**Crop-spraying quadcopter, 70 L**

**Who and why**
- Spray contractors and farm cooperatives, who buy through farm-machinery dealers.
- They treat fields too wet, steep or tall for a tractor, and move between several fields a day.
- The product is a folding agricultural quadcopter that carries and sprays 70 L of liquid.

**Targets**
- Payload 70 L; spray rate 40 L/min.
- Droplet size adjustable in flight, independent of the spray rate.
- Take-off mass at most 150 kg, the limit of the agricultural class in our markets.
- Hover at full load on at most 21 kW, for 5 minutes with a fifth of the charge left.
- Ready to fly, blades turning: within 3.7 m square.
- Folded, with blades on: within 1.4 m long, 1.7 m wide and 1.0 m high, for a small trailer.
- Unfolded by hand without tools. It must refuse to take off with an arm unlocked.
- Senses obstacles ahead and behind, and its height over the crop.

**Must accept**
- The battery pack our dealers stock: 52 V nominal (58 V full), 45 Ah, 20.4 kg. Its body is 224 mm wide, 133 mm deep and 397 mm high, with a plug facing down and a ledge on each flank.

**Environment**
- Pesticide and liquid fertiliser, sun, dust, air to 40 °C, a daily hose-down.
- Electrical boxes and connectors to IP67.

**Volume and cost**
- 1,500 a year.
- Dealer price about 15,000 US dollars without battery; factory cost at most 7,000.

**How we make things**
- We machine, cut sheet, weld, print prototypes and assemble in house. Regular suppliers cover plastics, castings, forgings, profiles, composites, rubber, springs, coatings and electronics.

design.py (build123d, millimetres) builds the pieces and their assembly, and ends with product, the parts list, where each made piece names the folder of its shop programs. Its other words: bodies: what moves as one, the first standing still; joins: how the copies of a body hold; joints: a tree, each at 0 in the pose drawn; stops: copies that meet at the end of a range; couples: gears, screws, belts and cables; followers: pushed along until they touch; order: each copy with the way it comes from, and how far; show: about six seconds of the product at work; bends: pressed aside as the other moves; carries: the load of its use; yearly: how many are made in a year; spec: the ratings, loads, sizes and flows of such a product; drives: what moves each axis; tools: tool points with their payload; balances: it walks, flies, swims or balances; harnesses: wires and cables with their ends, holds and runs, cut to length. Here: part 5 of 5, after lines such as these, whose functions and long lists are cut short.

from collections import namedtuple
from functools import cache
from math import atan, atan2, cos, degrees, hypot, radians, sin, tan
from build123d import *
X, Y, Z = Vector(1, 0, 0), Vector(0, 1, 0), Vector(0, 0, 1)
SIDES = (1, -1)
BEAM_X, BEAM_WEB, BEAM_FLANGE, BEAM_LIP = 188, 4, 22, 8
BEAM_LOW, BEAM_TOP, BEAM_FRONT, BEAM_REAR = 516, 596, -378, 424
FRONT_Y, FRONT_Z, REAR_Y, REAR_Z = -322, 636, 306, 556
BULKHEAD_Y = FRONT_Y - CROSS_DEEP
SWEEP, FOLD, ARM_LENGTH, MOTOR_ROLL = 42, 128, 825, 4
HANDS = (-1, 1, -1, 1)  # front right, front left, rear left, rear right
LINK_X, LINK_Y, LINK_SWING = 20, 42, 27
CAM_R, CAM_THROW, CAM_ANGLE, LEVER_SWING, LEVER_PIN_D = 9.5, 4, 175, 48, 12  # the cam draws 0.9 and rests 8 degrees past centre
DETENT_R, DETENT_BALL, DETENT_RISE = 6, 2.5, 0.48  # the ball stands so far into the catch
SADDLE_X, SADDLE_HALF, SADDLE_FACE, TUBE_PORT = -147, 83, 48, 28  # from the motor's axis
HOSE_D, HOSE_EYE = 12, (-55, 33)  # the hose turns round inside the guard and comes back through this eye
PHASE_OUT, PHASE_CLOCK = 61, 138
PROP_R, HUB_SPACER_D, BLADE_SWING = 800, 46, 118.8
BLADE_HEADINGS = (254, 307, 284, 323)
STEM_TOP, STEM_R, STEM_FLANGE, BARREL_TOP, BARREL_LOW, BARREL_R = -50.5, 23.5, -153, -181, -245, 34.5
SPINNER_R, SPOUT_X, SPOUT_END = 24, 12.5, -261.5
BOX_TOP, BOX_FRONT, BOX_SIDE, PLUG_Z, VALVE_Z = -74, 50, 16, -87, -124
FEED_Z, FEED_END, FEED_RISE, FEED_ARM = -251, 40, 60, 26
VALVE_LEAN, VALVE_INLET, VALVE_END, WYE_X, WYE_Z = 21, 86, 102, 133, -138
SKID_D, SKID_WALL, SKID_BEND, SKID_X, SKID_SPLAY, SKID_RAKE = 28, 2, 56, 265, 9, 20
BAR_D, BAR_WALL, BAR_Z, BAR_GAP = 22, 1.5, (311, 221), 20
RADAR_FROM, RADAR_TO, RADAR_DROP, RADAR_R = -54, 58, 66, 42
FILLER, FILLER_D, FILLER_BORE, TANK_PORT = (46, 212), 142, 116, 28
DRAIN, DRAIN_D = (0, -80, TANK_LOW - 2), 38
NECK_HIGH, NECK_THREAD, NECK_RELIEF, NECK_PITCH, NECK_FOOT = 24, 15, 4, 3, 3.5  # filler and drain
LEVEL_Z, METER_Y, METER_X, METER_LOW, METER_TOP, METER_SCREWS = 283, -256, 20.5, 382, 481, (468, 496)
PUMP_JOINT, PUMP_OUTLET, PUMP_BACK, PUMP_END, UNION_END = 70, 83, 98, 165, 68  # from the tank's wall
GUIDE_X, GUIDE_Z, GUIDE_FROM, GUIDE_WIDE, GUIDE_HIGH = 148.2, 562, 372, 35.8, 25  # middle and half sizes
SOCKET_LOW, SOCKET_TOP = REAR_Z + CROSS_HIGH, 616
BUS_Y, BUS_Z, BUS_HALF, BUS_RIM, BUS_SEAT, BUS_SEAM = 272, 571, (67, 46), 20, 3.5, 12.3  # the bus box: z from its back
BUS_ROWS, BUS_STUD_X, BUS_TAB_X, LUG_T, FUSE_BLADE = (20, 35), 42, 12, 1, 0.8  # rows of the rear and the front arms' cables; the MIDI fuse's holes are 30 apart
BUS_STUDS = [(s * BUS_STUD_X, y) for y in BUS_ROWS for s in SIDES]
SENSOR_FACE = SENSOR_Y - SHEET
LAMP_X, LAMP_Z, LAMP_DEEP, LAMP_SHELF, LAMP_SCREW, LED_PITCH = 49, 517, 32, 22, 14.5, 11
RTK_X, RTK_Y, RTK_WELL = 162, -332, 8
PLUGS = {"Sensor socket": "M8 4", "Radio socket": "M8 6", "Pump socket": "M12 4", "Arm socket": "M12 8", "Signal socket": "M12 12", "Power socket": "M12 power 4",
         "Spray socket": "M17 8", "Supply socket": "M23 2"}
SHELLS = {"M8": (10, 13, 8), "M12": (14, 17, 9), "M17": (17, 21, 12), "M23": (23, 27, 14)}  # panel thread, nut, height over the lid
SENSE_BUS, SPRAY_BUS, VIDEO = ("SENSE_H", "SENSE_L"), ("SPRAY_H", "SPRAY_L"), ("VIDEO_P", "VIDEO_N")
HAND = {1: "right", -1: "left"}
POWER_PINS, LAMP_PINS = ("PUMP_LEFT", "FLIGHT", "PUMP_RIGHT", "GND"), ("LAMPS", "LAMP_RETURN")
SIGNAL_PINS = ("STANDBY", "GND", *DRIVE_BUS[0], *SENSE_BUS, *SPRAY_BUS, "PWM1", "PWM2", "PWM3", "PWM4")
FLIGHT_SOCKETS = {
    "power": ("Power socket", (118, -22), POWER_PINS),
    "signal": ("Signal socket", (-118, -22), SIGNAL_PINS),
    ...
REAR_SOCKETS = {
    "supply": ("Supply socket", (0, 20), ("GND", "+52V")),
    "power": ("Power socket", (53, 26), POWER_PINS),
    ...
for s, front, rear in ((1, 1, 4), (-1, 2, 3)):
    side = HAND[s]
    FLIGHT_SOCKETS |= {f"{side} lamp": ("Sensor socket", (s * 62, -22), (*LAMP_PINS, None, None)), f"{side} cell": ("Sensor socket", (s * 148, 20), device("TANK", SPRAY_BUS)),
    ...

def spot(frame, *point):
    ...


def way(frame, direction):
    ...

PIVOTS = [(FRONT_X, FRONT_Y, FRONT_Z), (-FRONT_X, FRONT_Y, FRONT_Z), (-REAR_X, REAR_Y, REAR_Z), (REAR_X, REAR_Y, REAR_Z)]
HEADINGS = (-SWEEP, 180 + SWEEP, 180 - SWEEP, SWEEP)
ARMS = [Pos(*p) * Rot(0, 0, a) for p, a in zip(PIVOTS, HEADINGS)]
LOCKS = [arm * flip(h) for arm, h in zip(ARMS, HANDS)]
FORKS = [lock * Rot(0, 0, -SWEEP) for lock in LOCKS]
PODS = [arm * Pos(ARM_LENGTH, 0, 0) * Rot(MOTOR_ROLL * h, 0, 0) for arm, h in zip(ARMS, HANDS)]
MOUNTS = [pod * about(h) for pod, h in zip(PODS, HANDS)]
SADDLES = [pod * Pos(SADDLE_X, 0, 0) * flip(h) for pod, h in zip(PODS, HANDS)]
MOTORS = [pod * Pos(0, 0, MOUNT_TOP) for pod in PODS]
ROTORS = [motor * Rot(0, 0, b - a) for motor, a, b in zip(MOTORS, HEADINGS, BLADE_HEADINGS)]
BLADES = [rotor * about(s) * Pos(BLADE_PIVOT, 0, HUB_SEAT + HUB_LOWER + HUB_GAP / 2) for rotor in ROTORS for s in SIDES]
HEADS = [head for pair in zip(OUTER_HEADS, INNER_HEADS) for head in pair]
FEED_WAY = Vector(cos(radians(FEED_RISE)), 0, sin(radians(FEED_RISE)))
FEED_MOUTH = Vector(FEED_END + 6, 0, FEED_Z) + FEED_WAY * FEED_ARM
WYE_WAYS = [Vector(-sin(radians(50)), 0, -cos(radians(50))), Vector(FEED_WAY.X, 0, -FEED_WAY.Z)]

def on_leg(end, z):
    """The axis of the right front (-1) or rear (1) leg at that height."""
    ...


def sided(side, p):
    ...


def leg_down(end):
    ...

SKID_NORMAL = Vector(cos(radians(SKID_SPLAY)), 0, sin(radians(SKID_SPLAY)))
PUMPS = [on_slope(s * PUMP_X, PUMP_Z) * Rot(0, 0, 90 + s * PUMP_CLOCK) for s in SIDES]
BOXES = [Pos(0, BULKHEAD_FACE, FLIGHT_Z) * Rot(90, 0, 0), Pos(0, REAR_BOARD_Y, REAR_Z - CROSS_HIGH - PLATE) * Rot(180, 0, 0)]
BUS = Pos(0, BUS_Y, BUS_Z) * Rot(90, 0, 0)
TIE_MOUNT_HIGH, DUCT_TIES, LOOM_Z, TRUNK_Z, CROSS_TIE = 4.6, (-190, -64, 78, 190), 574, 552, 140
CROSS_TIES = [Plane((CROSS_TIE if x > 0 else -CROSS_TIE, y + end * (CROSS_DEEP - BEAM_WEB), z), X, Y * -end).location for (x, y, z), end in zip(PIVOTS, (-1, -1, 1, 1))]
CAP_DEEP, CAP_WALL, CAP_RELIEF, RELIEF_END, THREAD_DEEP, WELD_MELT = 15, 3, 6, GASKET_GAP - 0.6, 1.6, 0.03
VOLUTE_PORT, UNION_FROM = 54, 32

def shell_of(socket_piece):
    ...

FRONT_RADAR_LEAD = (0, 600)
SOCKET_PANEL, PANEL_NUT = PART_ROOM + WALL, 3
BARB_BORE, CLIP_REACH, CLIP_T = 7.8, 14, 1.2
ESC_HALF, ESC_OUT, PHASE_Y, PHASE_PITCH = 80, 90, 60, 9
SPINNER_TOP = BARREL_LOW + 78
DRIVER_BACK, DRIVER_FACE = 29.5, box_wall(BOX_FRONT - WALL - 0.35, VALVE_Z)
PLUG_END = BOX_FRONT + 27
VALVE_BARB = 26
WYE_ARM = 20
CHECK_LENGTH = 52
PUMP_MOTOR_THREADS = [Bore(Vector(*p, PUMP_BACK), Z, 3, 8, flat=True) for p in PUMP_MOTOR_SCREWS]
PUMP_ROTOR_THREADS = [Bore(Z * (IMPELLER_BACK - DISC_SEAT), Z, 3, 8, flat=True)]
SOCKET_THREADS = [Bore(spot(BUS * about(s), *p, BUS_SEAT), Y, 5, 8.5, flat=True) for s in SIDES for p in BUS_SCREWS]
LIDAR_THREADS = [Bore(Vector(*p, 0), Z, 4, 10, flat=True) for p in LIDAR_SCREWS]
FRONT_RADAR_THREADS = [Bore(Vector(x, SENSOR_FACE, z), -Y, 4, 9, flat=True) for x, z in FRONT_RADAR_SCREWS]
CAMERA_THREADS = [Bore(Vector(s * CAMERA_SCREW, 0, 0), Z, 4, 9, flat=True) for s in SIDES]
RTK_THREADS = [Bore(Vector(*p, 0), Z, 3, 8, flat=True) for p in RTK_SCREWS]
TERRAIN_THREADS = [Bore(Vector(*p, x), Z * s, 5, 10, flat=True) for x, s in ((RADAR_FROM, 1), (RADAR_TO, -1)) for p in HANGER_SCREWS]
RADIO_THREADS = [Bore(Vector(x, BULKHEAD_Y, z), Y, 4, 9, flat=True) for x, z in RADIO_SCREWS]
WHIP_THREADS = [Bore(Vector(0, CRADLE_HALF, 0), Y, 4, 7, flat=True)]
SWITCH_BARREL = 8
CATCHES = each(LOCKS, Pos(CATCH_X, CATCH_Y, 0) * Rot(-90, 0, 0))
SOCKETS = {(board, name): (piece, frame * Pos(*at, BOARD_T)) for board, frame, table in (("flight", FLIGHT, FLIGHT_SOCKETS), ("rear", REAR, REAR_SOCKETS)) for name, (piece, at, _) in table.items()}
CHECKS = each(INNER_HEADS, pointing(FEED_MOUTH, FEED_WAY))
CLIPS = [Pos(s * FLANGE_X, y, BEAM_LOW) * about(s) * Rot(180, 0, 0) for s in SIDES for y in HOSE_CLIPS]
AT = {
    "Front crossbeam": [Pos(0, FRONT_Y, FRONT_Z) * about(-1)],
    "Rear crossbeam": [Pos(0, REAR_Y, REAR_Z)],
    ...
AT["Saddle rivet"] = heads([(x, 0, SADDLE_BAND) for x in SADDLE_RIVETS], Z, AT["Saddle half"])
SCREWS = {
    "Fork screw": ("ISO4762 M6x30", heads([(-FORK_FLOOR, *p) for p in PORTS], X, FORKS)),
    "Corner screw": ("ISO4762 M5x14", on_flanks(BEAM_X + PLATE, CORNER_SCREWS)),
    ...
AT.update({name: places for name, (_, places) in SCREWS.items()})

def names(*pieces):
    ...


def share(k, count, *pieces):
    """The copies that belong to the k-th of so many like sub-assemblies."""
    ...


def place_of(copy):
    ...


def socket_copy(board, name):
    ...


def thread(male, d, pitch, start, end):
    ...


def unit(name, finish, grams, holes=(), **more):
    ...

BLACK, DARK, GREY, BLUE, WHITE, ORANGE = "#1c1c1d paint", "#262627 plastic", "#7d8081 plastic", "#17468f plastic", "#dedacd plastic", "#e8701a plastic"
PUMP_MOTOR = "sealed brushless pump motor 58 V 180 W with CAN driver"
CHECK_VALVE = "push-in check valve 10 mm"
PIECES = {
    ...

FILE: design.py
    "Release collar": unit(CHECK_VALVE, "#e2583a plastic", 1),
    "Pump motor": unit(PUMP_MOTOR, BLACK, 420, PUMP_MOTOR_THREADS),
    "Pump rotor": unit(PUMP_MOTOR, "stainless steel", 190, PUMP_ROTOR_THREADS),
    "Union": unit("screw-in hose union M14 for 12 mm hose, stainless stem, with face seal", DARK, 22, threads=[thread(True, 14, 2, [0, 0, VOLUTE_PORT], [0, 0, UNION_FROM])]),
    "Strainer": unit("stainless cone strainer 28 x 48", "stainless steel", 6),
    "Flow meter": unit("twin-channel flow meter 12 V 1 W, 2 x 25 L/min, CAN", DARK, 240),
    "Level sensor": unit("capacitive liquid level sensor 12 V, CAN", DARK, 25),
    "Load cell": unit("digital beam load cell 50 kg, 12 V, CAN", "aluminium", 40),
    "Battery": unit("14S lithium flight battery 52 V 45 Ah with switch, protection and thermistors", "#3b3a38 plastic", 20400),
    "Battery socket": unit("blade battery socket 58 V 500 A with data contacts", DARK, 380, SOCKET_THREADS),
    "Lidar": unit("dome lidar 12 V 8 W with its own obstacle processor, CAN", GREY, 520, LIDAR_THREADS),
    "Front radar": unit("phased-array radar 12 V 6 W", "#101010 plastic", 380, FRONT_RADAR_THREADS),
    "Terrain radar": unit("scanning terrain radar 12 V 6 W", "#5e6061 plastic", 480, TERRAIN_THREADS),
    "Tail radar": unit("short-range radar 12 V 2 W", DARK, 80),
    "Camera": unit("sealed pilot camera 12 V 3 W", "#141414 plastic", 90, CAMERA_THREADS),
    "RTK antenna": unit("RTK smart antenna with compass 12 V 1 W, CAN", GREY, 85, RTK_THREADS),
    "Radio": unit("sealed radio and 4G link 12 V 6 W", BLACK, 170, RADIO_THREADS),
    "Whip antenna": unit("dual-band whip antenna with foot", DARK, 30, WHIP_THREADS),
    "Arm switch": unit("potted Hall switch 12 V, 4 mm barrel", DARK, 2),
}
for closure, size in (("Filler", FILLER_D), ("Drain", DRAIN_D)):
    PIECES[f"{closure} neck"]["threads"] = [thread(True, size, NECK_PITCH, [0, 0, 0], [0, 0, -NECK_THREAD])]
    PIECES[f"{closure} cap"]["threads"] = [thread(False, size, NECK_PITCH, [0, 0, -CAP_DEEP], [0, 0, RELIEF_END - CAP_RELIEF])]

CORNERS = ("front right", "front left", "rear left", "rear right")
SPIN = (-1, 1, -1, 1)
BLADE_COPIES = [[f"Blade {'CCW' if s > 0 else 'CW'}-{2 * (k // 2) + j}" for j in (1, 2)] for k, s in enumerate(SPIN)]
POSITION_LAMPS = names("Red position lamp", "Green position lamp")
BODIES, JOINS, JOINTS, STOPS, COUPLES, FOLLOWERS, DRIVES = {"frame": ["Rear crossbeam-1"]}, [], [], [], [], [], []


def hinge(name, on, frame, members, axis=None, **more):
    BODIES[name] = members
    JOINTS.append({"name": name, "type": "hinge", "on": on, "moves": name, "at": frame.position, "axis": axis or way(frame, Z), **more})


def join(how, *pairs):
    """Joins the copies of two pieces in turn; where the first has more, they are dealt out evenly."""
    for first, second in pairs:
        a, b = names(first), names(second)
        JOINS.extend([name, b[k * len(b) // len(a)], how] for k, name in enumerate(a))


def stowed(k):
    """The hub stands across the arm, and both blades are folded back along it, a little outboard."""
    turn = (HEADINGS[k] - BLADE_HEADINGS[k] + 90 - HANDS[k] * (36 if k > 1 else 10)) % 360
    fold = 88 if turn < 180 else -88
    return {f"{CORNERS[k]} rotor": turn % 180, f"{CORNERS[k]} blade 1": fold, f"{CORNERS[k]} blade 2": -fold}


for k, corner in enumerate(CORNERS):
    n, arm, rotor, link, lever, catch = k + 1, *(f"{corner} {part}" for part in ("arm", "rotor", "link", "lever", "catch"))
    members = share(k, 4, "Arm head", "Cam plate", "Arm switch", "Arm tube", "Tube screw", "Catch ring", "Detent body", "Catch screw", "Catch spring", "Wear sleeve", "Saddle half", "Saddle screw", "Saddle nut",
                    "Saddle rivet", "Port liner", "Speed controller", "Controller screw", "Motor mount", "Mount screw", "Mount key screw", "Motor screw", "Guard A", "Guard B", "Guard screw", "Guard tip screw", "Stator carrier", "Stator",
                    "Bearing cap", "Bearing outer ring") + [POSITION_LAMPS[k]]
    first = {catch: 90, lever: LEVER_SWING, link: LINK_SWING, **stowed(k), **stowed(3 - k)}
    if k > 1:
        members += share(k - 2, 2, "Atomizer clamp", "Clamp screw", "Atomizer stem", "Stem screw", "Atomizer barrel", "Barrel screw", "Feed cap", "Feed cap screw", "Feed elbow",
                         "Atomizer motor", "Atomizer motor screw", "Atomizer driver", "Driver screw", "Atomizer plug", "Valve", "Wye", "Check valve", "Release collar")
        ahead = next(j for j in JOINTS if j["name"] == f"{CORNERS[3 - k]} arm")
        first = {**ahead["after"], ahead["name"]: FOLD, **first}  # the front arm folds first
    else:
        members += share(k, 2, "Foot cap", "Foot cap screw")
    hinge(arm, "frame", ARMS[k], members, way(LOCKS[k], -Z), range=[0, FOLD], after=first, holds_by=[f"Lock lever-{n}", f"Arm head-{n}"])
    hinge(catch, arm, CATCHES[k], [f"Catch-{n}"], holds_by=[f"Catch spring-{n}", f"Catch-{n}"])
    BODIES[f"{corner} detent"] = [f"Detent ball-{n}"]
    JOINTS.append({"name": f"{corner} detent", "type": "slide", "on": arm, "moves": f"{corner} detent", "at": AT["Detent ball"][k].position, "axis": way(CATCHES[k], -Z), "range": [0, DETENT_RISE + 0.02]})
    FOLLOWERS.append({"joint": f"{corner} detent", "between": [f"Detent ball-{n}", f"Catch-{n}"], "toward": -1})
    hinge(link, "frame", AT["Lock link"][k], share(k, 4, "Lock link", "Lever pin", "Lever clip", "Lock spring", "Link nut", "Pin screw"), range=[0, LINK_SWING], after={catch: 90, lever: LEVER_SWING})
    hinge(lever, link, AT["Lock lever"][k], share(k, 4, "Lock lever", "Lever bush", "Arm magnet"), range=[0, LEVER_SWING], after={catch: 90}, holds_by=[f"Catch-{n}", f"Lock lever-{n}"])
    hinge(rotor, arm, ROTORS[k], share(k, 4, "Bell", "Magnet ring", "Motor shaft", "Circlip", "Bearing inner ring", "Bearing spacer", "Lower hub plate", "Hub spacer", "Upper hub plate", "Hub screw",
                                       "Blade bolt", "Blade sleeve", "Blade washer", "Nut washer", "Blade nut"))
    for j, blade in enumerate(BLADE_COPIES[k]):
        hinge(f"{corner} blade {j + 1}", rotor, BLADES[2 * k + j], [blade], range=[-BLADE_SWING, BLADE_SWING], holds_by=[f"Blade washer-{4 * k + 2 * j + 1}", blade])
    STOPS += [{"joint": arm, "at": 0, "between": [f"Arm head-{n}", f"Fork-{n}"]}, {"joint": link, "at": LINK_SWING, "between": [f"Lock link-{n}", f"Link stop-{n}"]},
              {"joint": lever, "at": LEVER_SWING, "between": [f"Lock lever-{n}", f"Lock link-{n}"]}]
    DRIVES.append({"joint": rotor, "by": [f"Stator-{n}", f"Magnet ring-{n}"], "rated": 29, "peak": 58, "speed": 12600})  # rated: 5.2 kW and 110 A at 1,720 rpm
    JOINS += [[f"Bearing cap-{n}", f"Stator carrier-{n}", "glue"]]

for k, head in enumerate(HEADS):
    n, arm = k + 1, f"{CORNERS[2 + k // 2]} arm"
    hinge(f"lower disc {n}", arm, head * Pos(0, 0, BARREL_LOW), share(k, 4, "Atomizer shaft", "Vaned disc", "Disc screw"))
    hinge(f"upper disc {n}", arm, head * Pos(0, 0, BARREL_LOW), share(k, 4, "Atomizer sleeve", "Toothed disc", "Disc clip"))
    COUPLES.append({"follows": f"upper disc {n}", "drive": f"lower disc {n}", "ratio": -1, "between": [f"Atomizer sleeve-{n}", f"Atomizer shaft-{n}"], "unit": True})
    DRIVES.append({"joint": f"lower disc {n}", "by": [f"Atomizer motor-{n}", f"Atomizer shaft-{n}"], "rated": 0.14, "peak": 0.3, "speed": 90000})

for k, pump in enumerate(PUMPS):
    hinge(f"pump {k + 1}", "frame", pump * Pos(0, 0, PUMP_BACK), share(k, 2, "Pump rotor", "Impeller", "Impeller screw"))
    DRIVES.append({"joint": f"pump {k + 1}", "by": [f"Pump motor-{k + 1}", f"Pump rotor-{k + 1}"], "rated": 0.2, "peak": 0.5, "speed": 48000})  # 20 L/min at 1.8 bar

join("press", ("Pivot bush", "Fork"), ("Fork dowel", "Fork"), ("Link pin", "Fork"), ("Link stop", "Fork"), ("Lever bush", "Lock lever"), ("Motor shaft", "Bell"), ("Bearing outer ring", "Stator carrier"), ("Bearing inner ring", "Motor shaft"),
     ("Vaned disc", "Atomizer shaft"), ("Toothed disc", "Atomizer sleeve"), ("Impeller", "Pump rotor"),
     ("Shaft seal", "Volute"), ("Wear sleeve", "Arm tube"), ("Cap gasket", "Filler cap"), ("Drain gasket", "Drain cap"))
join("press", ("Lid insert", "Bus box"), ("Fuse insert", "Bus box"))  # knurled, and pressed in hot
join("press", ("Atomizer plug", "Atomizer driver"), ("Wye", "Valve"))  # these and the check valves are held by their own collets
join("glue", ("Arm tube", "Arm head"), ("Catch ring", "Arm tube"), ("Stator", "Stator carrier"), ("Magnet ring", "Bell"), ("Arm switch", "Arm head"), ("Arm magnet", "Lock lever"), ("Lamp lens", "Lamp housing"),
     ("Cam plate", "Arm head"), ("Port liner", "Speed controller"), ("Bus gasket", "Bus lid"), ("Feed elbow", "Feed cap"))
JOINS += [[pad, on, "glue"] for pad, on in zip(names("Battery pad"), ["Rear crossbeam-1", "Tail plate-1"] * 2 + ["Tail plate-1"])]
JOINS += [[nut, on, "press"] for nut, on in zip(names("Clinch nut"), ["Side beam right-1"] * 2 + ["Side beam left-1"] * 2 + ["Tail plate-1"])]
JOINS += [[mount, f"Side beam {'right' if place_of(mount).position.X > 0 else 'left'}-1", "glue"] for mount in names("Duct tie mount")]
JOINS += [[mount, f"{corner.split()[0].capitalize()} crossbeam-1", "glue"] for mount, corner in zip(names("Crossbeam tie mount"), CORNERS)]
join("clamp", ("Motor mount", "Arm tube"), ("Saddle half", "Arm tube"))
join("stake", ("Saddle rivet", "Arm tube"))
join("snap", ("Strainer", "Tank outlet"))
join("weld", ("Tank outlet", "Tank"), ("Tank boss", "Tank"), ("Latch seat", "Tank"), ("Filler neck", "Tank"), ("Drain neck", "Tank"))  # spin welds
join("rests", ("Filler basket", "Filler neck"))
join("solder", ("IMU", "Flight board"))
JOINS += [[socket_copy(board, name), f"{board.capitalize()} board-1", "solder"] for board, name in SOCKETS]
for k in (1, 2):
    JOINS += [[f"Atomizer clamp-{k}", f"Arm tube-{k + 2}", "clamp"], [f"Check valve-{k}", f"Feed elbow-{2 * k}", "press"]]
JOINS += [[f"Tee clamp-{k + 1}", f"Skid-{k % 2 + 1}", "clamp"] for k in range(4)]
JOINS += [["Tank-1", cell, "rests"] for cell in names("Load cell")]


# ---------------------------------------------------------------- order of assembly
def put(what, side=None, travel=60, **more):
    step = {"put": [what] if isinstance(what, str) else what, **more}
    return step if side is None else {**step, "from": side, "travel": travel}


def on_axis(what, travel=None, sign=1):
    """Steps that bring these copies along their own z; screws of one kind and direction go in together."""
    steps = {}
    for name in what:
        piece, side = name.rpartition("-")[0], way(place_of(name), Z * sign)
        length = float(SCREWS[piece][0].rpartition("x")[2]) + 2 if piece in SCREWS else 20
        steps.setdefault((piece, *(round(v, 3) + 0 for v in side)), put([], side, travel or length))["put"].append(name)
    return list(steps.values())


def group(name, *steps):
    return {"group": name, "steps": list(steps)}


def box_steps(k):
    """A board is hung in its lid, which then goes onto its plate."""
    title, out = ("Flight", "Rear")[k], way(BOXES[k], Z)

    def mine(*pieces):
        return on_axis([name for name in names(*pieces) if (place_of(name).position.Y > 0) == k])

    yield group(f"{title} box", put(f"{title} board-1"), *mine("IMU", *PLUGS), put(f"{title} cover-1", out, 40), *mine("Board screw", *(f"Panel nut M{d}" for d, _, _ in SHELLS.values())))
    yield from (put(f"{title} gasket-1", out), put(f"@{title} box", out), *mine("Cover screw"))


def frame_steps():
    yield put("Rear crossbeam-1")
    for k, s in enumerate(SIDES):
        yield group(f"{HAND[s]} beam", put(f"Side beam {HAND[s]}-1"), *on_axis(names("Clinch nut")[2 * k:2 * k + 2], 60))
        yield put(f"@{HAND[s]} beam", X * s)
        yield put(f"Corner plate-{k + 1}", X * s)
        yield put(f"Battery guide-{k + 1}", X * -s, 40)
        yield put(f"Cradle-{k + 1}", X * s)
    yield from (put("Front crossbeam-1", Z, 100), *on_axis(names("Duct tie mount", "Crossbeam tie mount"), 60))
    for k, fork in enumerate(FORKS):
        yield group(f"fork {k + 1}", put(f"Fork-{k + 1}"), *on_axis(share(k, 4, "Pivot bush"), 12, -1), *on_axis(share(k, 4, "Link stop"), 30), put(f"Lock link-{k + 1}", way(ARMS[k], X), 40),
                    *on_axis(share(k, 4, "Link pin", "Fork dowel"), 30))
        yield put(f"@fork {k + 1}", way(fork, X))
    yield from on_axis(names("Fork screw", "Corner screw", "Guide screw", "Cradle screw"))
    yield group("tail", put("Tail plate-1"), *on_axis(names("Clinch nut")[-1:]))
    yield group("bulkhead", put("Bulkhead-1"), *on_axis(names("Sensor post", "Post screw")))
    yield from (put("@tail", Y), put("Board plate-1", -Z), put("Battery socket-1", Z, 70), put("@bulkhead", -Y), put("Radio-1", Y), put(names("Whip antenna"), -Z))
    yield from on_axis(names("Battery pad"))
    yield from on_axis(names("Tail screw", "Board plate screw", "Socket screw", "Bulkhead screw", "Radio screw", "Whip screw", "Grommet"))
    yield group("bus box", put("Bus box-1"), *on_axis(names("Fuse insert", "Lid insert"), 30), put(names("Cable seal")[:2], -Y, 30))
    yield from (put("@bus box", -Y), *on_axis(names("Bus bar", "Bus screw", "Supply fuse", "Supply screw", "Terminal screw"), 30), *box_steps(0), *box_steps(1))
    yield from on_axis(names("Load cell", "Cell screw", "Tail radar", "Tail radar screw", "Hose clip", "Clip screw"))
    yield group("sensor head", put("Sensor plate-1"), put("Front radar-1", -Y), *on_axis(names("Camera", "Sensor screw", "Lamp housing", "Lamp board", "Lamp screw", "Lamp lens")))
    yield put("@sensor head", -Y)
    yield from on_axis(names("Sensor plate screw"))


def gear_steps():
    for k, s in enumerate(SIDES):
        tees = [put(f"Tee clamp-{k + 2 + e}", sided(s, -leg_down(e)), 360) for e in SIDES]
        mounts = [put(f"Leg mount {'A' if e == s else 'B'}-{k + 1}", sided(s, -leg_down(e)), 70) for e in SIDES]
        yield group(f"skid {k + 1}", put(f"Skid-{k + 1}"), *tees, *mounts, *on_axis(share(k, 2, "Leg bolt")))
    yield group("radar bar", put("Terrain radar-1"), put("Radar hanger-1", -X), put("Radar hanger-2", X), *on_axis(names("Hanger screw")), put("Rear crossbar-1", X, 320), *on_axis(names("Hanger bolt")))
    yield group("landing gear", put("@skid 1"), put("Front crossbar-1", -X), put("@radar bar", -X), put("@skid 2", -X), *on_axis(names("Tee screw", "Tee bolt", "Tee nut")))
    yield from (put("@landing gear", -Z), *on_axis(names("Leg screw")))


def atomizer_steps(k):
    n, head = k + 1, HEADS[k]
    yield group(f"spinner {n}", put(share(k, 4, "Atomizer motor", "Atomizer shaft", "Atomizer sleeve")), *on_axis(share(k, 4, "Feed cap"), 40, -1), *on_axis(share(k, 4, "Atomizer motor screw")),
                *on_axis(share(k, 4, "Atomizer barrel"), 90), *on_axis(share(k, 4, "Feed cap screw")), *on_axis(share(k, 4, "Toothed disc", "Disc clip", "Vaned disc"), 30, -1),
                *on_axis(share(k, 4, "Disc screw")), put(f"Feed elbow-{n}", way(head, X), 20))
    yield group(f"atomizer {n}", put(f"Atomizer stem-{n}"), *on_axis(share(k, 4, "Atomizer driver"), 110, -1), *on_axis(share(k, 4, "Driver screw")), put(f"@spinner {n}", way(head, -Z)),
                *on_axis(share(k, 4, "Barrel screw")))
    yield put(f"@atomizer {n}", way(head, -Z), 30)
    yield from on_axis(share(k, 4, "Stem screw"))
    yield put(f"Atomizer plug-{n}", way(head, X), 20)


def arm_steps(k):
    n, out = k + 1, way(ARMS[k], X)

    def mine(*pieces, travel=None, sign=1):
        return on_axis(share(k, 4, *pieces), travel, sign)

    yield group(f"head {n}", put(f"Arm head-{n}"), *mine("Cam plate", travel=8))
    yield put(f"@head {n}", path=[way(LOCKS[k], Vector(4, -0.1, 0)), out * 100])
    yield from (*mine("Pivot sleeve", travel=90, sign=-1), *mine("Pivot washer", "Pivot screw"), put(f"Arm tube-{n}", out, 100), *mine("Tube screw", "Arm switch", travel=25))
    yield group(f"lever {n}", put(f"Lock lever-{n}"), *mine("Lever bush", "Arm magnet"), *mine("Lever pin", travel=40, sign=-1), put(f"Lever clip-{n}", -out, 20),
                *(put(name, path=[out * 1.5, way(LOCKS[k], Y * -20)]) for name in share(k, 4, "Lock spring", "Link nut")))
    yield put(f"@lever {n}", out, 40)
    yield from (*mine("Pin screw", travel=25), put(f"Catch ring-{n}", out, 700), put(f"Wear sleeve-{n}", out, 600))
    yield from (put(share(k, 4, "Detent body", "Detent ball"), way(CATCHES[k], Z), 12), *mine("Catch", "Catch spring", "Catch screw"))
    if k > 1:
        yield from (put(f"Atomizer clamp-{k - 1}", out, 320), *on_axis([f"Clamp screw-{k - 1}"]))
    yield from (put(f"Motor mount-{n}", out, 80), *mine("Mount key screw", "Mount screw"), *mine("Saddle half", travel=50), *mine("Saddle screw", "Saddle nut", "Saddle rivet"), *mine("Port liner", travel=40))
    yield from (put([f"Speed controller-{n}", POSITION_LAMPS[k]], way(SADDLES[k], Y)), *mine("Controller screw"))
    up = way(MOTORS[k], Z)
    bearings = [put([f"Bearing outer ring-{2 * k + j}", f"Bearing inner ring-{2 * k + j}"], up * s, 30) for j, s in ((1, -1), (2, 1))]
    yield group(f"bell {n}", put(f"Bell-{n}"), *mine("Motor shaft", travel=70), *mine("Magnet ring", travel=60, sign=-1))
    yield group(f"motor {n}", put(f"Stator carrier-{n}"), bearings[0], *mine("Bearing spacer", travel=40), bearings[1], *mine("Stator", travel=50), put(f"@bell {n}", up), *mine("Circlip", "Bearing cap", sign=-1))
    yield from (put(f"@motor {n}", up), *mine("Motor screw"))
    if k > 1:
        yield from (*atomizer_steps(2 * k - 4), *atomizer_steps(2 * k - 3), put(f"Valve-{k - 1}", -out, 15), put(f"Wye-{k - 1}", -out, 15))
        yield put(share(k - 2, 2, "Check valve", "Release collar"), way(CHECKS[k - 2], Z), 10)
    else:
        yield from (*on_axis([f"Foot cap-{n}"], sign=-1), *on_axis(share(k, 2, "Foot cap screw")))


def tank_steps():
    yield group("bus lid", put("Bus lid-1"), put("Bus gasket-1", Y, 10))  # self-adhesive
    yield from (put(names("Cable seal")[2:], -Y, 30), put("@bus lid", -Y, 20), *on_axis(names("Bus lid screw")))
    yield group("cap", put("Filler cap-1"), put("Cap gasket-1", -Z, 30), put("Vent valve-1", Z, 20))
    yield group("drain cap", put("Drain cap-1"), put("Drain gasket-1", Z, 30))
    for k, pump in enumerate(PUMPS):
        yield group(f"outlet {k + 1}", put(f"Tank outlet-{k + 1}"), put(f"Backing ring-{k + 1}", way(pump, -Z), 80))
    yield group("tank", put("Tank-1"), *(put(f"@outlet {k + 1}", way(pump, Z), 20) for k, pump in enumerate(PUMPS)), *on_axis(names("Tank boss", "Latch seat", "Filler neck", "Drain neck")),
                *on_axis(names("Strainer", "Filler basket"), 140), put("@cap", Z, 30), put("@drain cap", -Z, 30))
    yield put("@tank", Z, 540)
    yield from on_axis(names("Tank latch"), 40)
    yield from (put("Flow meter-1", -Y, 30), *on_axis(names("Level sensor", "Pump O-ring")), *on_axis(names("Boss screw"), 120))
    for k, pump in enumerate(PUMPS):
        yield group(f"pump {k + 1}", put(f"Volute-{k + 1}"), *on_axis(share(k, 2, "Shaft seal")), put(share(k, 2, "Pump motor", "Pump rotor"), way(pump, Z), 40),
                    *on_axis(share(k, 2, "Sealing washer", "Pump motor screw", "Union"), 30), *on_axis(share(k, 2, "Impeller"), 30, -1), *on_axis(share(k, 2, "Impeller screw")))
        yield put(f"@pump {k + 1}", way(pump, Z), 30)
    yield from on_axis(names("Volute screw"))


def closing_steps():
    for k, side in enumerate(("right", "left")):
        yield group(f"{side} shoulder", put(f"Shoulder {side}-1"), *on_axis(share(k, 2, "RTK antenna", "RTK screw")))
        yield from (*on_axis(share(k, 2, "Shoulder spacer")), put(f"@{side} shoulder", path=[Z * 3, Y * -140]), *on_axis(share(k, 2, "Shoulder screw")))
    yield group("nose", put("Nose-1"), *on_axis(names("Lidar collar", "Lidar", "Lidar screw")))
    yield from (put("@nose", -Y, 140), *on_axis(names("Nose screw", "Tail spacer")), put("Tail cover-1", Y), *on_axis(names("Tail cover screw")))
    for k, pod in enumerate(PODS):
        washers = share(k, 4, "Blade washer")
        yield from (put(f"Guard A-{k + 1}", way(pod, Y), 90), put(f"Guard B-{k + 1}", way(pod, -Y), 90))
        yield from on_axis(share(k, 4, "Guard screw", "Guard tip screw"))
        stack = [*share(k, 4, "Blade bolt", "Hub spacer", "Blade sleeve"), *washers[::2], *BLADE_COPIES[k]], [*washers[1::2], *share(k, 4, "Upper hub plate", "Nut washer", "Blade nut")]
        yield group(f"propeller {k + 1}", put(f"Lower hub plate-{k + 1}"), *(step for layer in stack for step in on_axis(layer, 50)))
        yield from (put(f"@propeller {k + 1}", way(pod, Z)), *on_axis(share(k, 4, "Hub screw")))
    yield from (put("Battery-1", Z, 560), *on_axis(names("Battery latch")))


ORDER = [*frame_steps(), *gear_steps(), *(step for k in (2, 3, 0, 1) for step in arm_steps(k)), *tank_steps(), *closing_steps()]

# ================================================================ wiring and hoses
# Battery rail: 52 V (58 V full), 390 A in loaded hover, through the blade socket to the two bars in the bus box. The battery's own switch and protection cut it.
#   Rotor motors: a speed controller each, 90 A (35 A with the tank empty) on 16 mm2 from the bars, three phase wires of 95 A; the pilot disarms them by radio.
#     Commands come over the drive bus, which serves nothing else, and over a PWM line to each.
#   Rear board: 28 A on 10 mm2 behind the 40 A fuse in the bus box. Its own fuses: each atomizer 4.8 A behind 6.3 A, each pump 3.5 A behind 5 A, each valve 0.15 A behind 1 A,
#     the flight board 0.9 A behind 3 A. Atomizers, pumps and tank sensors have the spray bus; RTK, radars, lidar, radio and battery the sense bus.
# Front 12 V rail, 3.3 A of 5 A: lidar and radar 1.2 A behind 2 A, lamps 0.6 A behind 1 A, camera, tank sensors and right RTK behind a fuse each.
# Rear 12 V rail, 1.2 A of 5 A: radars behind 2 A; load cells, the battery's data port and the lock switches, which block take-off unless each lever is shut, behind a fuse each.
# Either 12 V rail keeps the flight computer, the radio (1 A fuse) and the left RTK (0.5 A) going, through a diode.
CUT_LENGTHS = {
    "Arm loom 1": [847, 70, 295, 170, 165, 116, 150, 130, 210],
    "Lock lead 1": [370],
    "Phase wires 1": [77],
    "Atomizer wires 1": [130],
    "Arm loom 2": [851, 70, 295, 170, 165, 116, 150, 130, 210],
    "Lock lead 2": [370],
    "Phase wires 2": [77],
    "Atomizer wires 2": [130],
    "Arm loom 3": [682, 150, 265, 300, 135, 125, 43, 100, 108, 110, 80, 175],
    "Lock lead 3": [295],
    "Phase wires 3": [77],
    "Atomizer wires 3": [130],
    "Arm loom 4": [682, 150, 265, 300, 135, 125, 43, 100, 108, 110, 80, 175],
    "Lock lead 4": [295],
    "Phase wires 4": [77],
    "Atomizer wires 4": [130],
    "Board supply": [355, 385],
    "Power trunk": [285, 120, 150, 130, 285],
    "Signal trunk": [290, 115, 150, 130, 285],
    "Battery data": [305],
    "Radar cable": [65],
    "Camera cable": [145],
    "Lidar cable": [240],
    "Radio cable": [255],
    "Meter cable": [375],
    "Level cable": [560],
    "Terrain cable": [130, 61, 61, 105, 85],
    "Right front cell cable": [350],
    "Right rear cell cable": [330],
    "Right tail cable": [375],
    "Right lamp wires": [150],
    "Right RTK cable": [225],
    "Right aerial lead": [295, 145],
    "Right pump cable": [265],
    "Right pump tail": [150],
    "Right pump hose": [98],
    "Right arm hose": [260, 1648, 190],
    "Right outer feed hose": [101],
    "Right inner feed hose": [37],
    "Left front cell cable": [350],
    "Left rear cell cable": [330],
    "Left tail cable": [375],
    "Left lamp wires": [150],
    "Left RTK cable": [225],
    "Left aerial lead": [295, 145],
    "Left pump cable": [265],
    "Left pump tail": [150],
    "Left pump hose": [98],
    "Left arm hose": [260, 1648, 190],
    "Left outer feed hose": [101],
    "Left inner feed hose": [37],
}
HARNESSES = []
BOARDS = {"flight": FLIGHT_SOCKETS, "rear": REAR_SOCKETS}
FRONT_HUB, REAR_HUB = BOARDS
CORE_COLOURS = ("brown", "white", "blue", "black", "green", "yellow", "grey", "pink", "red", "violet", "orange", "white-blue")
HOSE, CLEAR_HOSE = {"kind": "black PU hose 12x9", "d": HOSE_D}, {"kind": "white silicone hose", "d": 10}
LOOM_X = BEAM_X - BEAM_WEB - TIE_MOUNT_HIGH


def socket(board, name, **more):
    piece = SOCKETS[board, name][0]
    return lead(socket_copy(board, name), (0, 0, SOCKET_PANEL + shell_of(piece)[2]), Z, PLUGS[piece], X, keyed="labelled, and cut to reach its own socket", **more)


def lead(copy, at, out, by="lead", row=None, **more):
    """An end on a copy, given in that copy's own frame."""
    frame = place_of(copy)
    return {"on": copy, "by": by, "at": spot(frame, *at), "out": way(frame, out), **({"row": way(frame, row)} if row else {}), **more}


def hold(at, along, **kind):
    return {**kind, "at": Vector(at), "along": Vector(along).normalized()}


def led(side, *points):
    return [sided(side, p) for p in points]


def within(frame, *points):
    return [spot(frame, *p) for p in points]


def harness(name, after, ends, runs, holds=None, covers=None, **contents):
    """Each run lists its ends, holds and points; the cut lengths are dealt out to the stretches in turn."""
    lengths, laid = iter(CUT_LENGTHS.get(name, ())), []
    for k, run in enumerate(runs):
        via = [item for stop in run[:-1] for item in ([stop, next(lengths, 0)] if isinstance(stop, str) else [stop])]
        laid.append({"via": [*via, run[-1]], **({"cover": covers[k]} if covers and k in covers else {})})
    HARNESSES.append({"name": name, "after": after, "ends": ends, "holds": holds or {}, "runs": laid, **contents})


def line(name, after, start, stops, end, cable, holds=None):
    harness(name, after, {"a": start, "b": end}, [["a", *stops, "b"]], holds, cables=[{**cable, "from": "a", "to": "b"}])


def cored(kind, d, nets, amps):
    """Signal cores carry next to nothing; amps is that of the other cores, or a table by net."""
    loads = amps if isinstance(amps, dict) else {net: amps for net in nets if net[-2] != "_"}
    return {"kind": kind, "d": d, "cores": [[net, str(k + 1), str(k + 1), CORE_COLOURS[k], loads.get(net, 0.03)] for k, net in enumerate(nets)]}


def sensor_cable(name, after, board, port, stops, end, amps=0.1, holds=None):
    nets = BOARDS[board][port][2]
    line(name, after, socket(board, port), stops, end, cored(f"{len(nets)}x0.14 twisted pair PUR cable", 2.4 + 0.35 * len(nets), nets, amps), holds)


def lug(screw, side):
    """Ring terminal under that screw of the bus box."""
    return {"on": screw, "by": "ring M5", "at": spot(place_of(screw), 0, 0, -LUG_T), "out": X * side, "row": -Y}


def past_seal(side, row):
    """Where the cable of that row has left the bus box."""
    return spot(BUS, side * (BUS_HALF[0] + 6), row, BUS_SEAM)


def arm_harness(k):
    """Power, commands and the lock's switch; on a rear arm also the atomizers and the valve. It passes the pivot on the folding side."""
    n, rear, s, fork, lock, saddle = k + 1, k > 1, 1 if PIVOTS[k][0] > 0 else -1, FORKS[k], LOCKS[k], SADDLES[k]
    row, low = BUS_ROWS[not rear], -8.5 * HANDS[k] * rear
    nets = REAR_SOCKETS[f"arm {n}"][2]
    joint, onward = (sided(s, (156, 318, 465)), Z) if rear else (sided(s, (174, -285, 566)), -Y)
    cores = list(enumerate((("LOCKS", "red"), (f"LOCK{n}", "green"), ("GND", "black")), 1))
    plus, minus = (f"Terminal screw-{len(BUS_STUDS) * (pole < 0) + BUS_STUDS.index((pole * s * BUS_STUD_X, row)) + 1}" for pole in SIDES)
    pins = dict(zip("12345678", within(saddle, *((x, SADDLE_FACE, z) for x in (-3, -4, -5) for z in (0.6, -0.6)), (2, SADDLE_FACE, 4.2), (2, SADDLE_FACE, -4.2))))
    ends = {"plus": lug(plus, s), "minus": lug(minus, s), "hub": socket(REAR_HUB, f"arm {n}", fitted_in_place=True),
            "switch": {"by": "M8 3", "at": joint, "out": -onward, "mates": f"Lock lead {n}.plug"},
            "esc": lead(f"Speed controller-{n}", (0, SADDLE_FACE, 0), -Y, pins=pins)}
    wires = [["+52V", "plus.1", "esc.7", "16 mm2 silicone black-red", 90], ["GND", "minus.1", "esc.8", "16 mm2 silicone black", 90],
             *([net, f"hub.{nets.index(net) + 1}", f"switch.{j}", f"AWG28 silicone {colour}", 0.02] for j, (net, colour) in cores)]
    cables = [{**cored("6x0.14 screened twisted pair cable", 4.6, nets[:6], 0.03), "from": "hub", "to": "esc"}]
    holds = {"beam": hold(spot(CROSS_TIES[k], 0, 0, TIE_MOUNT_HIGH + 9 - 1.5 * rear), way(fork, Vector(1, -0.15 * rear, 0)), tie=f"Crossbeam tie mount-{n}")}
    hinge_way = [*within(fork, (-36, -6, low), (-2, -17, low)), *within(lock, (35, -9, low), (110, 0, low), (330, 0, 0))]
    if rear:
        outer, inner, down, pod, spray = 2 * k - 3, 2 * k - 2, -HANDS[k], PODS[k], REAR_SOCKETS[f"spray {n}"][2]
        ends |= {name: lead(f"Atomizer driver-{j}", (PLUG_END, 0, PLUG_Z), X, "push-pull 4", drawn=f"Atomizer plug-{j}", fitted_in_place=True) for name, j in (("outer", outer), ("inner", inner))}
        ends |= {"spray": socket(REAR_HUB, f"spray {n}", fitted_in_place=True), "valve": lead(f"Valve-{k - 1}", (62, -15 * down, 0), Y * -down, "screw", X, pitch=2)}
        holds |= {"root": hold(spot(fork, -54, 2, 0.6 * low), way(fork, Vector(1, -0.3, 0.015 * low))), "fan": hold(spot(saddle, -75, 2, 3 * down), way(saddle, X)),
                  "port": hold(spot(pod, SADDLE_X + 6, 0, -27), way(pod, -Z), by="glue", on=f"Saddle half-{2 * n}")}  # sealed in with silicone
        runs = [["root", *hinge_way, "fan"], ["hub", *led(s, (86, 296, 408), (130, 314, 396)), "switch"], ["hub", *led(s, (84, 290, 414), (128, 298, 412), (149, 304, 470), (149, 306, 525)), "root"],
                ["spray", *led(s, (42, 272, 408), (115, 288, 400), (152, 296, 460), (154, 301, 525)), "root"], ["plus", past_seal(s, row), *led(s, (98, 268, 570), (116, 298, 559)), "beam"],
                ["minus", past_seal(s, -row), *led(s, (98, 268, 552), (116, 298, 554)), "beam", "root"], ["fan", *within(saddle, (-18, 2, 0)), "esc"], ["fan", spot(pod, SADDLE_X - 8, 0, 2), "port"],
                ["port", *within(pod, (-118, 0, -84)), "outer"], ["port", *within(pod, (-146, 0, -72)), "inner"], ["port", *within(pod, (-120, 30 * down, -80), (-75, 45 * down, -115)), "valve"]]
        for j, name in enumerate(("outer", "inner")):
            wires += [[spray[j], f"spray.{j + 1}", f"{name}.1", "AWG20 silicone red", 4.8], ["GND", f"spray.{j + 7}", f"{name}.2", "AWG20 silicone black", 4.8],
                      [spray[j + 2], f"spray.{j + 3}", f"valve.{j + 1}", "AWG24 silicone black", 0.15]]
        cables += [{"kind": "2x0.22 twisted pair cable", "d": 2.8, "from": start, "to": end, "cores": [[net, str(pin + j), str(3 + j), CORE_COLOURS[j + 1], 0.03] for j, net in enumerate(SPRAY_BUS)]}
                   for start, pin, end in (("spray", 5, "inner"), ("inner", 3, "outer"))]
        covers = {0: "braid", **dict.fromkeys((1, 2, 3, 8, 9, 10), "sleeve")}
    else:
        holds |= {f"tie {j}": hold(sided(s, (LOOM_X - 7.5, y, LOOM_Z)), -Y, tie=f"Duct tie mount-{4 * k + j + 1}") for j, y in enumerate(DUCT_TIES)}
        runs = [["beam", *hinge_way, *within(saddle, (-45, -8, 0), (-8, 10, 0)), "esc"], ["tie 0", "switch"],
                ["hub", *led(s, (86, 264, 418), (120, 268, 418), (134, 268, 470), (152, 256, 545), (166, 225, 570)), "tie 3"], ["plus", past_seal(s, row), *led(s, (125, 256, 598), (160, 230, 580)), "tie 3"],
                ["minus", past_seal(s, -row), *led(s, (115, 250, 552), (155, 228, 568)), "tie 3"], ["tie 3", "tie 2", "tie 1", "tie 0", *led(s, (158, -238, 578), (124, -268, 606), (114, -298, 634)), "beam"]]
        covers = {0: "braid", 1: "sleeve", 2: "sleeve", 5: "braid"}
    step = f"Check valve-{k - 1}" if rear else f"Speed controller-{n}"
    harness(f"Arm loom {n}", step, ends, runs, holds, covers, wires=wires, cables=cables)
    aside = (-20 if rear else 20) * HANDS[k]
    way_in = led(s, (157, 312, 525), (172, 316, 548)) if rear else led(s, (155, -332, 580), (144, -285, 598), (144, -290, 634), (168, -318, 636))
    harness(f"Lock lead {n}", step, {"plug": {"by": "M8 3", "at": joint, "out": onward, "mates": f"Arm loom {n}.switch", "fitted_in_place": True},
            "switch": lead(f"Arm switch-{n}", (0, 0, -SWITCH_BARREL), -Z, row=Y, pitch=1.3)},
            [["plug", *way_in, *within(fork, (-42, 9, low / 2), (-4, -12, aside)), *within(lock, (40, 6, 0.65 * aside), (105, 10, 0)), "switch"]], covers={0: "sleeve"},
            wires=[[net, f"plug.{j}", f"switch.{j}", f"AWG28 silicone {colour}", 0.02] for j, (net, colour) in cores])
    outlet = Rot(0, 0, PHASE_CLOCK * HANDS[k])
    harness(f"Phase wires {n}", f"Motor screw-{4 * n}", {"esc": lead(f"Speed controller-{n}", (ESC_HALF + 3, PHASE_Y, 0), X, "screw", Z * -HANDS[k], pitch=PHASE_PITCH),
            "motor": lead(f"Stator-{n}", way(outlet, X) * PHASE_OUT, -Z, row=way(outlet, Y * -HANDS[k]), pitch=8.5)}, [["esc", "motor"]],
            wires=[[phase, f"esc.{j + 1}", f"motor.{j + 1}", f"16 mm2 silicone {colour}", 95] for j, (phase, colour) in enumerate(PHASES)])


PHASES = (("U", "yellow"), ("V", "red"), ("W", "blue"))
for k in range(4):
    arm_harness(k)
    harness(f"Atomizer wires {k + 1}", f"Driver screw-{2 * k + 2}", {"driver": lead(f"Atomizer driver-{k + 1}", (DRIVER_BACK, 0, -125), -X, row=Y, pitch=2.4),
            "motor": lead(f"Atomizer motor-{k + 1}", (-8, 0, SPINNER_TOP), Z, "MR30 3", Y)}, [["driver", *within(HEADS[k], (12, 0, -105), (0, 0, -88), (-13, 0, -110)), "motor"]],
            wires=[[phase, f"driver.{j + 1}", f"motor.{j + 1}", f"AWG20 silicone {colour}", 4.5] for j, (phase, colour) in enumerate(PHASES)])

WIRED_FRAME, WIRED_ARMS, WIRED_TANK = "Sensor plate screw-1", "Foot cap-2", "Volute screw-1"
harness("Board supply", WIRED_ARMS, {"plus": lug("Supply screw-1", 1), "minus": lug("Supply screw-2", -1), "hub": socket(REAR_HUB, "supply", amps=50, mm2=10)},
        [[pole, past_seal(s, 0), *led(s, (105, 268, 560), (126, 270, 525), (122, 256, 440), (85, 252, 398), (20, 264, 396)), "hub"] for pole, s in zip(("plus", "minus"), SIDES)],
        wires=[["+52V", "plus.1", "hub.2", "10 mm2 silicone black-red", 28], ["GND", "minus.1", "hub.1", "10 mm2 silicone black", 28]])
TRUNKS = {"power": cored("4x1.5 PUR cable", 7.4, POWER_PINS, dict(zip(POWER_PINS, (3.5, 0.9, 3.5, 7.9)))), "signal": cored("12x0.14 screened twisted pair cable", 6, SIGNAL_PINS, {"STANDBY": 0.8, "GND": 0.8})}
for k, (name, cable) in enumerate(TRUNKS.items()):
    s = SIDES[k]
    ties = {f"tie {j}": hold((s * (LOOM_X - cable["d"] / 2), y, TRUNK_Z), -Y, tie=f"Duct tie mount-{4 * k + j + 9}") for j, y in enumerate(DUCT_TIES)}
    line(f"{name.capitalize()} trunk", WIRED_ARMS, socket(REAR_HUB, name), [*led(s, (66, 260, 412), (112, 252, 412), (136, 250, 470), (156, 238, 532)), *reversed(ties),
         *led(s, (160, -260, 550), (118, -350, 534), (117, -390, 542))], socket(FRONT_HUB, name, exit=-Z), cable, ties)
sensor_cable("Battery data", WIRED_ARMS, REAR_HUB, "battery", [(110, 312, 436), (126, 336, 480), (124, 339, 560), (112, 328, 602)], lead("Battery socket-1", (46, REAR_Y + 20, SOCKET_TOP - 10), X))
sensor_cable("Radar cable", WIRED_FRAME, FRONT_HUB, "radar", [(21, -431, 602)], lead("Front radar-1", (0, SENSOR_FACE, FRONT_RADAR_LEAD[1]), Y), 0.5)
sensor_cable("Camera cable", WIRED_FRAME, FRONT_HUB, "camera", [(-34, -432, 580), (-12, -424, 520)], lead("Camera-1", (0, 0, 0), -Z), 0.25)
sensor_cable("Lidar cable", WIRED_FRAME, FRONT_HUB, "lidar", [(40, -432, 640), (0, -405, 630), (-30, -410, 660), (-5, -425, 690), (0, -427, 715)], lead("Lidar-1", (0, 22, 0), -Z, "JST GH 4", X), 0.7)
sensor_cable("Radio cable", WIRED_FRAME, FRONT_HUB, "radio", [(130, -430, 605), (128, -410, 556), (122, -350, 548), (80, -322, 552)], lead("Radio-1", (36, BULKHEAD_Y + 18, 552), X), 0.5)
sensor_cable("Meter cable", WIRED_TANK, FRONT_HUB, "meter", [(110, -430, 620), (110, -415, 562), (116, -350, 545), (60, -285, 500), (0, -262, 475)], lead("Flow meter-1", (0, -262, 446), Z))
sensor_cable("Level cable", WIRED_TANK, FRONT_HUB, "level", [(-110, -430, 620), (-110, -415, 562), (-116, -350, 545), (-50, -260, 500), (-36, -240, 440), (-4, -222, 370)],
             lead("Level sensor-1", (0, 10, 15), Y))
LEG_TIES = {f"tie {z}": hold(sided(-1, on_leg(1, z) - SKID_NORMAL * (SKID_D / 2 + 2)), sided(-1, leg_down(1)), tie="Skid-2") for z in (400, 345, 290)}
LEG_TIES["bar"] = hold((-145, on_leg(1, BAR_Z[1]).Y - BAR_D / 2 - 2, BAR_Z[1]), X, tie="Rear crossbar-1")
sensor_cable("Terrain cable", "Leg screw-1", REAR_HUB, "terrain", [(-120, 296, 436), (-165, 294, 432), *LEG_TIES], lead("Terrain radar-1", (0, 27, RADAR_FROM - 26), -Z), 0.5, LEG_TIES)

for k, s in enumerate(SIDES):
    n, side, arm = k + 1, HAND[s], 3 - k
    title, spray = side.capitalize(), arm - 1
    sensor_cable(f"{title} front cell cable", WIRED_FRAME, FRONT_HUB, f"{side} cell", led(s, (150, -430, 620), (146, -412, 560), (132, -350, 549), (165, -275, 590)), lead(f"Load cell-{n}", (0, 54, 6), Y))
    sensor_cable(f"{title} rear cell cable", WIRED_ARMS, REAR_HUB, f"{side} cell", led(s, (114, 277, 438), (134, 276, 475), (158, 266, 570), (160, 225, 603)), lead(f"Load cell-{n + 2}", (0, 54, 6), Y))
    sensor_cable(f"{title} tail cable", WIRED_ARMS, REAR_HUB, f"{side} tail", led(s, (114, 320, 438), (138, 334, 495), (GUIDE_X, 355, 545), (GUIDE_X, 400, GUIDE_Z), (GUIDE_X, 480, GUIDE_Z), (145, 502, 590)),
                 lead(f"Tail radar-{n}", (28 * s, 0, 14), X * s), 0.2)
    harness(f"{title} lamp wires", WIRED_FRAME, {"hub": socket(FRONT_HUB, f"{side} lamp"), "lamp": {"board": f"Lamp board-{n}", "ref": "J1", "out": Y}},
            [["hub", *led(s, (62, -425, 585), (62, -415, 540), (LAMP_X, -440, LAMP_Z)), "lamp"]], covers={0: "sleeve"},
            wires=[[net, f"hub.{j + 1}", f"lamp.{j + 1}", f"AWG24 {colour}", 0.3] for j, (net, colour) in enumerate(zip(LAMP_PINS, ("red", "black")))])
    sensor_cable(f"{title} RTK cable", f"@{side} shoulder", FRONT_HUB, f"{side} RTK", led(s, (148, -428, 636), (168, -408, 640), (169, -375, 662), (166, -352, 673)), lead(f"RTK antenna-{n}", (0, 0, RTK_WELL), -Z))
    line(f"{title} aerial lead", WIRED_FRAME, lead("Radio-1", (36 * s, BULKHEAD_Y + 18, 528), X * s, "SMA"), [*led(s, (105, -310, 520), (160, -240, 503), (170, -200, 502)), "tape", *led(s, (185, -40, 506))],
         lead(f"Whip antenna-{n}", (-9 * s, 0, -17), X * -s), {"kind": "RG316 coax", "d": 2.5}, {"tape": hold(sided(s, (172, -110, BEAM_LOW - 1.4)), Y, by="tape", on=f"Side beam {side}-1")})
    pump_cable, joint = cored("4x0.5 PUR cable", 5.4, FLIGHT_SOCKETS[f"{side} pump"][2], 3.5), sided(s, (66, -246, 440))
    line(f"{title} pump cable", WIRED_TANK, socket(FRONT_HUB, f"{side} pump", exit=-Z), led(s, (140, -392, 542), (131, -350, 534), (85, -275, 528)),
         {"by": "M12 4", "at": joint, "out": Z, "mates": f"{title} pump tail.a"}, pump_cable)
    line(f"{title} pump tail", WIRED_TANK, {"by": "M12 4", "at": joint, "out": -Z, "mates": f"{title} pump cable.b"}, [],
         lead(f"Pump motor-{n}", (26, -15 * s, PUMP_BACK + 22), Vector(26, -15 * s, 0).normalized()), pump_cable)
    line(f"{title} pump hose", WIRED_TANK, lead(f"Union-{n}", (0, 0, UNION_END), Z, "fitting"), [], lead("Flow meter-1", (s * METER_X, METER_Y, METER_LOW), -Z, "fitting"), {**CLEAR_HOSE, "d": HOSE_D})
    over = 10 * HANDS[arm]
    line(f"{title} arm hose", WIRED_TANK, lead("Flow meter-1", (s * METER_X, METER_Y, METER_TOP), Z, "fitting"),
         [*led(s, (65, -256, 525), (150, -252, 503)), "clip", *led(s, (192, -60, 480), (185, 100, 470), (150, 195, 515), (145, 265, 558)), *within(FORKS[arm], (-40, -5, over), (-2, -16, over)),
          *within(LOCKS[arm], (40, -8, over), (110, -2, over)), *within(ARMS[arm], (330, -14 * HANDS[arm], 0), (600, -12 * HANDS[arm], 8)),
          *within(MOUNTS[arm], *((x * HANDS[arm], y, z) for x, y, z in ((10, 13, -8), (58, 4, -2), (72, -22, 12), (58, -50, 28)))), "eye"],
         lead(f"Valve-{spray}", (VALVE_INLET, 0, VALVE_BARB), Z, "fitting"), HOSE,
         {"clip": hold(spot(CLIPS[k], CLIP_REACH, 0, HOSE_D / 2 + CLIP_T), Y, by=f"Hose clip-{n}"), "eye": hold(spot(MOUNTS[arm], 0, *HOSE_EYE), way(ARMS[arm], -X), by=f"Motor mount-{arm + 1}")})
    done, wye = f"Check valve-{spray}", f"Wye-{spray}"
    outlets = [lead(wye, Vector(WYE_X, 0, WYE_Z) + along * WYE_ARM, along, "fitting") for along in WYE_WAYS]
    line(f"{title} outer feed hose", done, outlets[0], [], lead(f"Feed elbow-{2 * spray - 1}", FEED_MOUTH, FEED_WAY, "fitting"), CLEAR_HOSE)
    line(f"{title} inner feed hose", done, outlets[1], [], lead(done, (0, 0, CHECK_LENGTH), Z, "fitting"), CLEAR_HOSE)

def spraying(turns):
    rotors = {f"{corner} rotor": s * 360 * turns for corner, s in zip(CORNERS, SPIN)}
    return {**rotors, **{f"lower disc {n}": 720 * turns for n in (1, 2, 3, 4)}, "pump 1": 720 * turns, "pump 2": 720 * turns}


def all_corners(part, value):
    return {f"{corner} {part}": value for corner in CORNERS}


SHOW_TURNS = 6
PARKED = {name: angle + spraying(SHOW_TURNS).get(name, 0) for k in range(4) for name, angle in stowed(k).items()}
SHOW = [
    {"light": True, "seconds": 0.3},
    {"move": spraying(SHOW_TURNS), "seconds": 3, "steady": True},
    {"move": {**PARKED, **all_corners("catch", 90)}, "seconds": 0.9},
    {"move": all_corners("lever", LEVER_SWING), "seconds": 0.4},
    {"move": all_corners("link", LINK_SWING), "seconds": 0.3},
    *({"move": {f"{CORNERS[k]} arm": FOLD}, "seconds": 0.7} for k in (0, 3, 1, 2)),  # one side after the other
]

FLOWS = [{"of": "water", "bar": 1.8, "in": spot(PUMPS[0], 0, 0, PUMP_JOINT - 2), "out": spot(PUMPS[0], UNION_END - 2, 0, PUMP_OUTLET), "bore": 7},  # suction neck to hose union
         {"of": "water", "bar": 0.3, "in": spot(HEADS[0], FEED_END - 4, 0, FEED_Z), "out": spot(HEADS[0], SPOUT_X, 0, SPOUT_END + 1), "bore": 5}]  # feed elbow to the discs

product = {
    "name": "Folding crop-spraying quadcopter, 70 L",
    "yearly": 1500,
    "pieces": PIECES,
    "bodies": BODIES,
    "joins": JOINS,
    "joints": JOINTS,
    "stops": STOPS,
    "couples": COUPLES,
    "followers": FOLLOWERS,
    "drives": DRIVES,
    "bends": [[f"Wear sleeve-{k + 1}", f"Cradle-{1 if x > 0 else 2}"] for k, (x, _, _) in enumerate(PIVOTS)],
    "tools": [{"on": "Tank-1", "at": [0, 20, 590], "payload_kg": 70}],
    "balances": True,
    "harnesses": HARNESSES,
    "order": ORDER,
    "show": SHOW,
    "carries": [{"on": ["Tank-1"], "newtons": 690}],
    "spec": {"grams": 79500, "volts": 52, "watts": 21000, "flows": FLOWS},
}
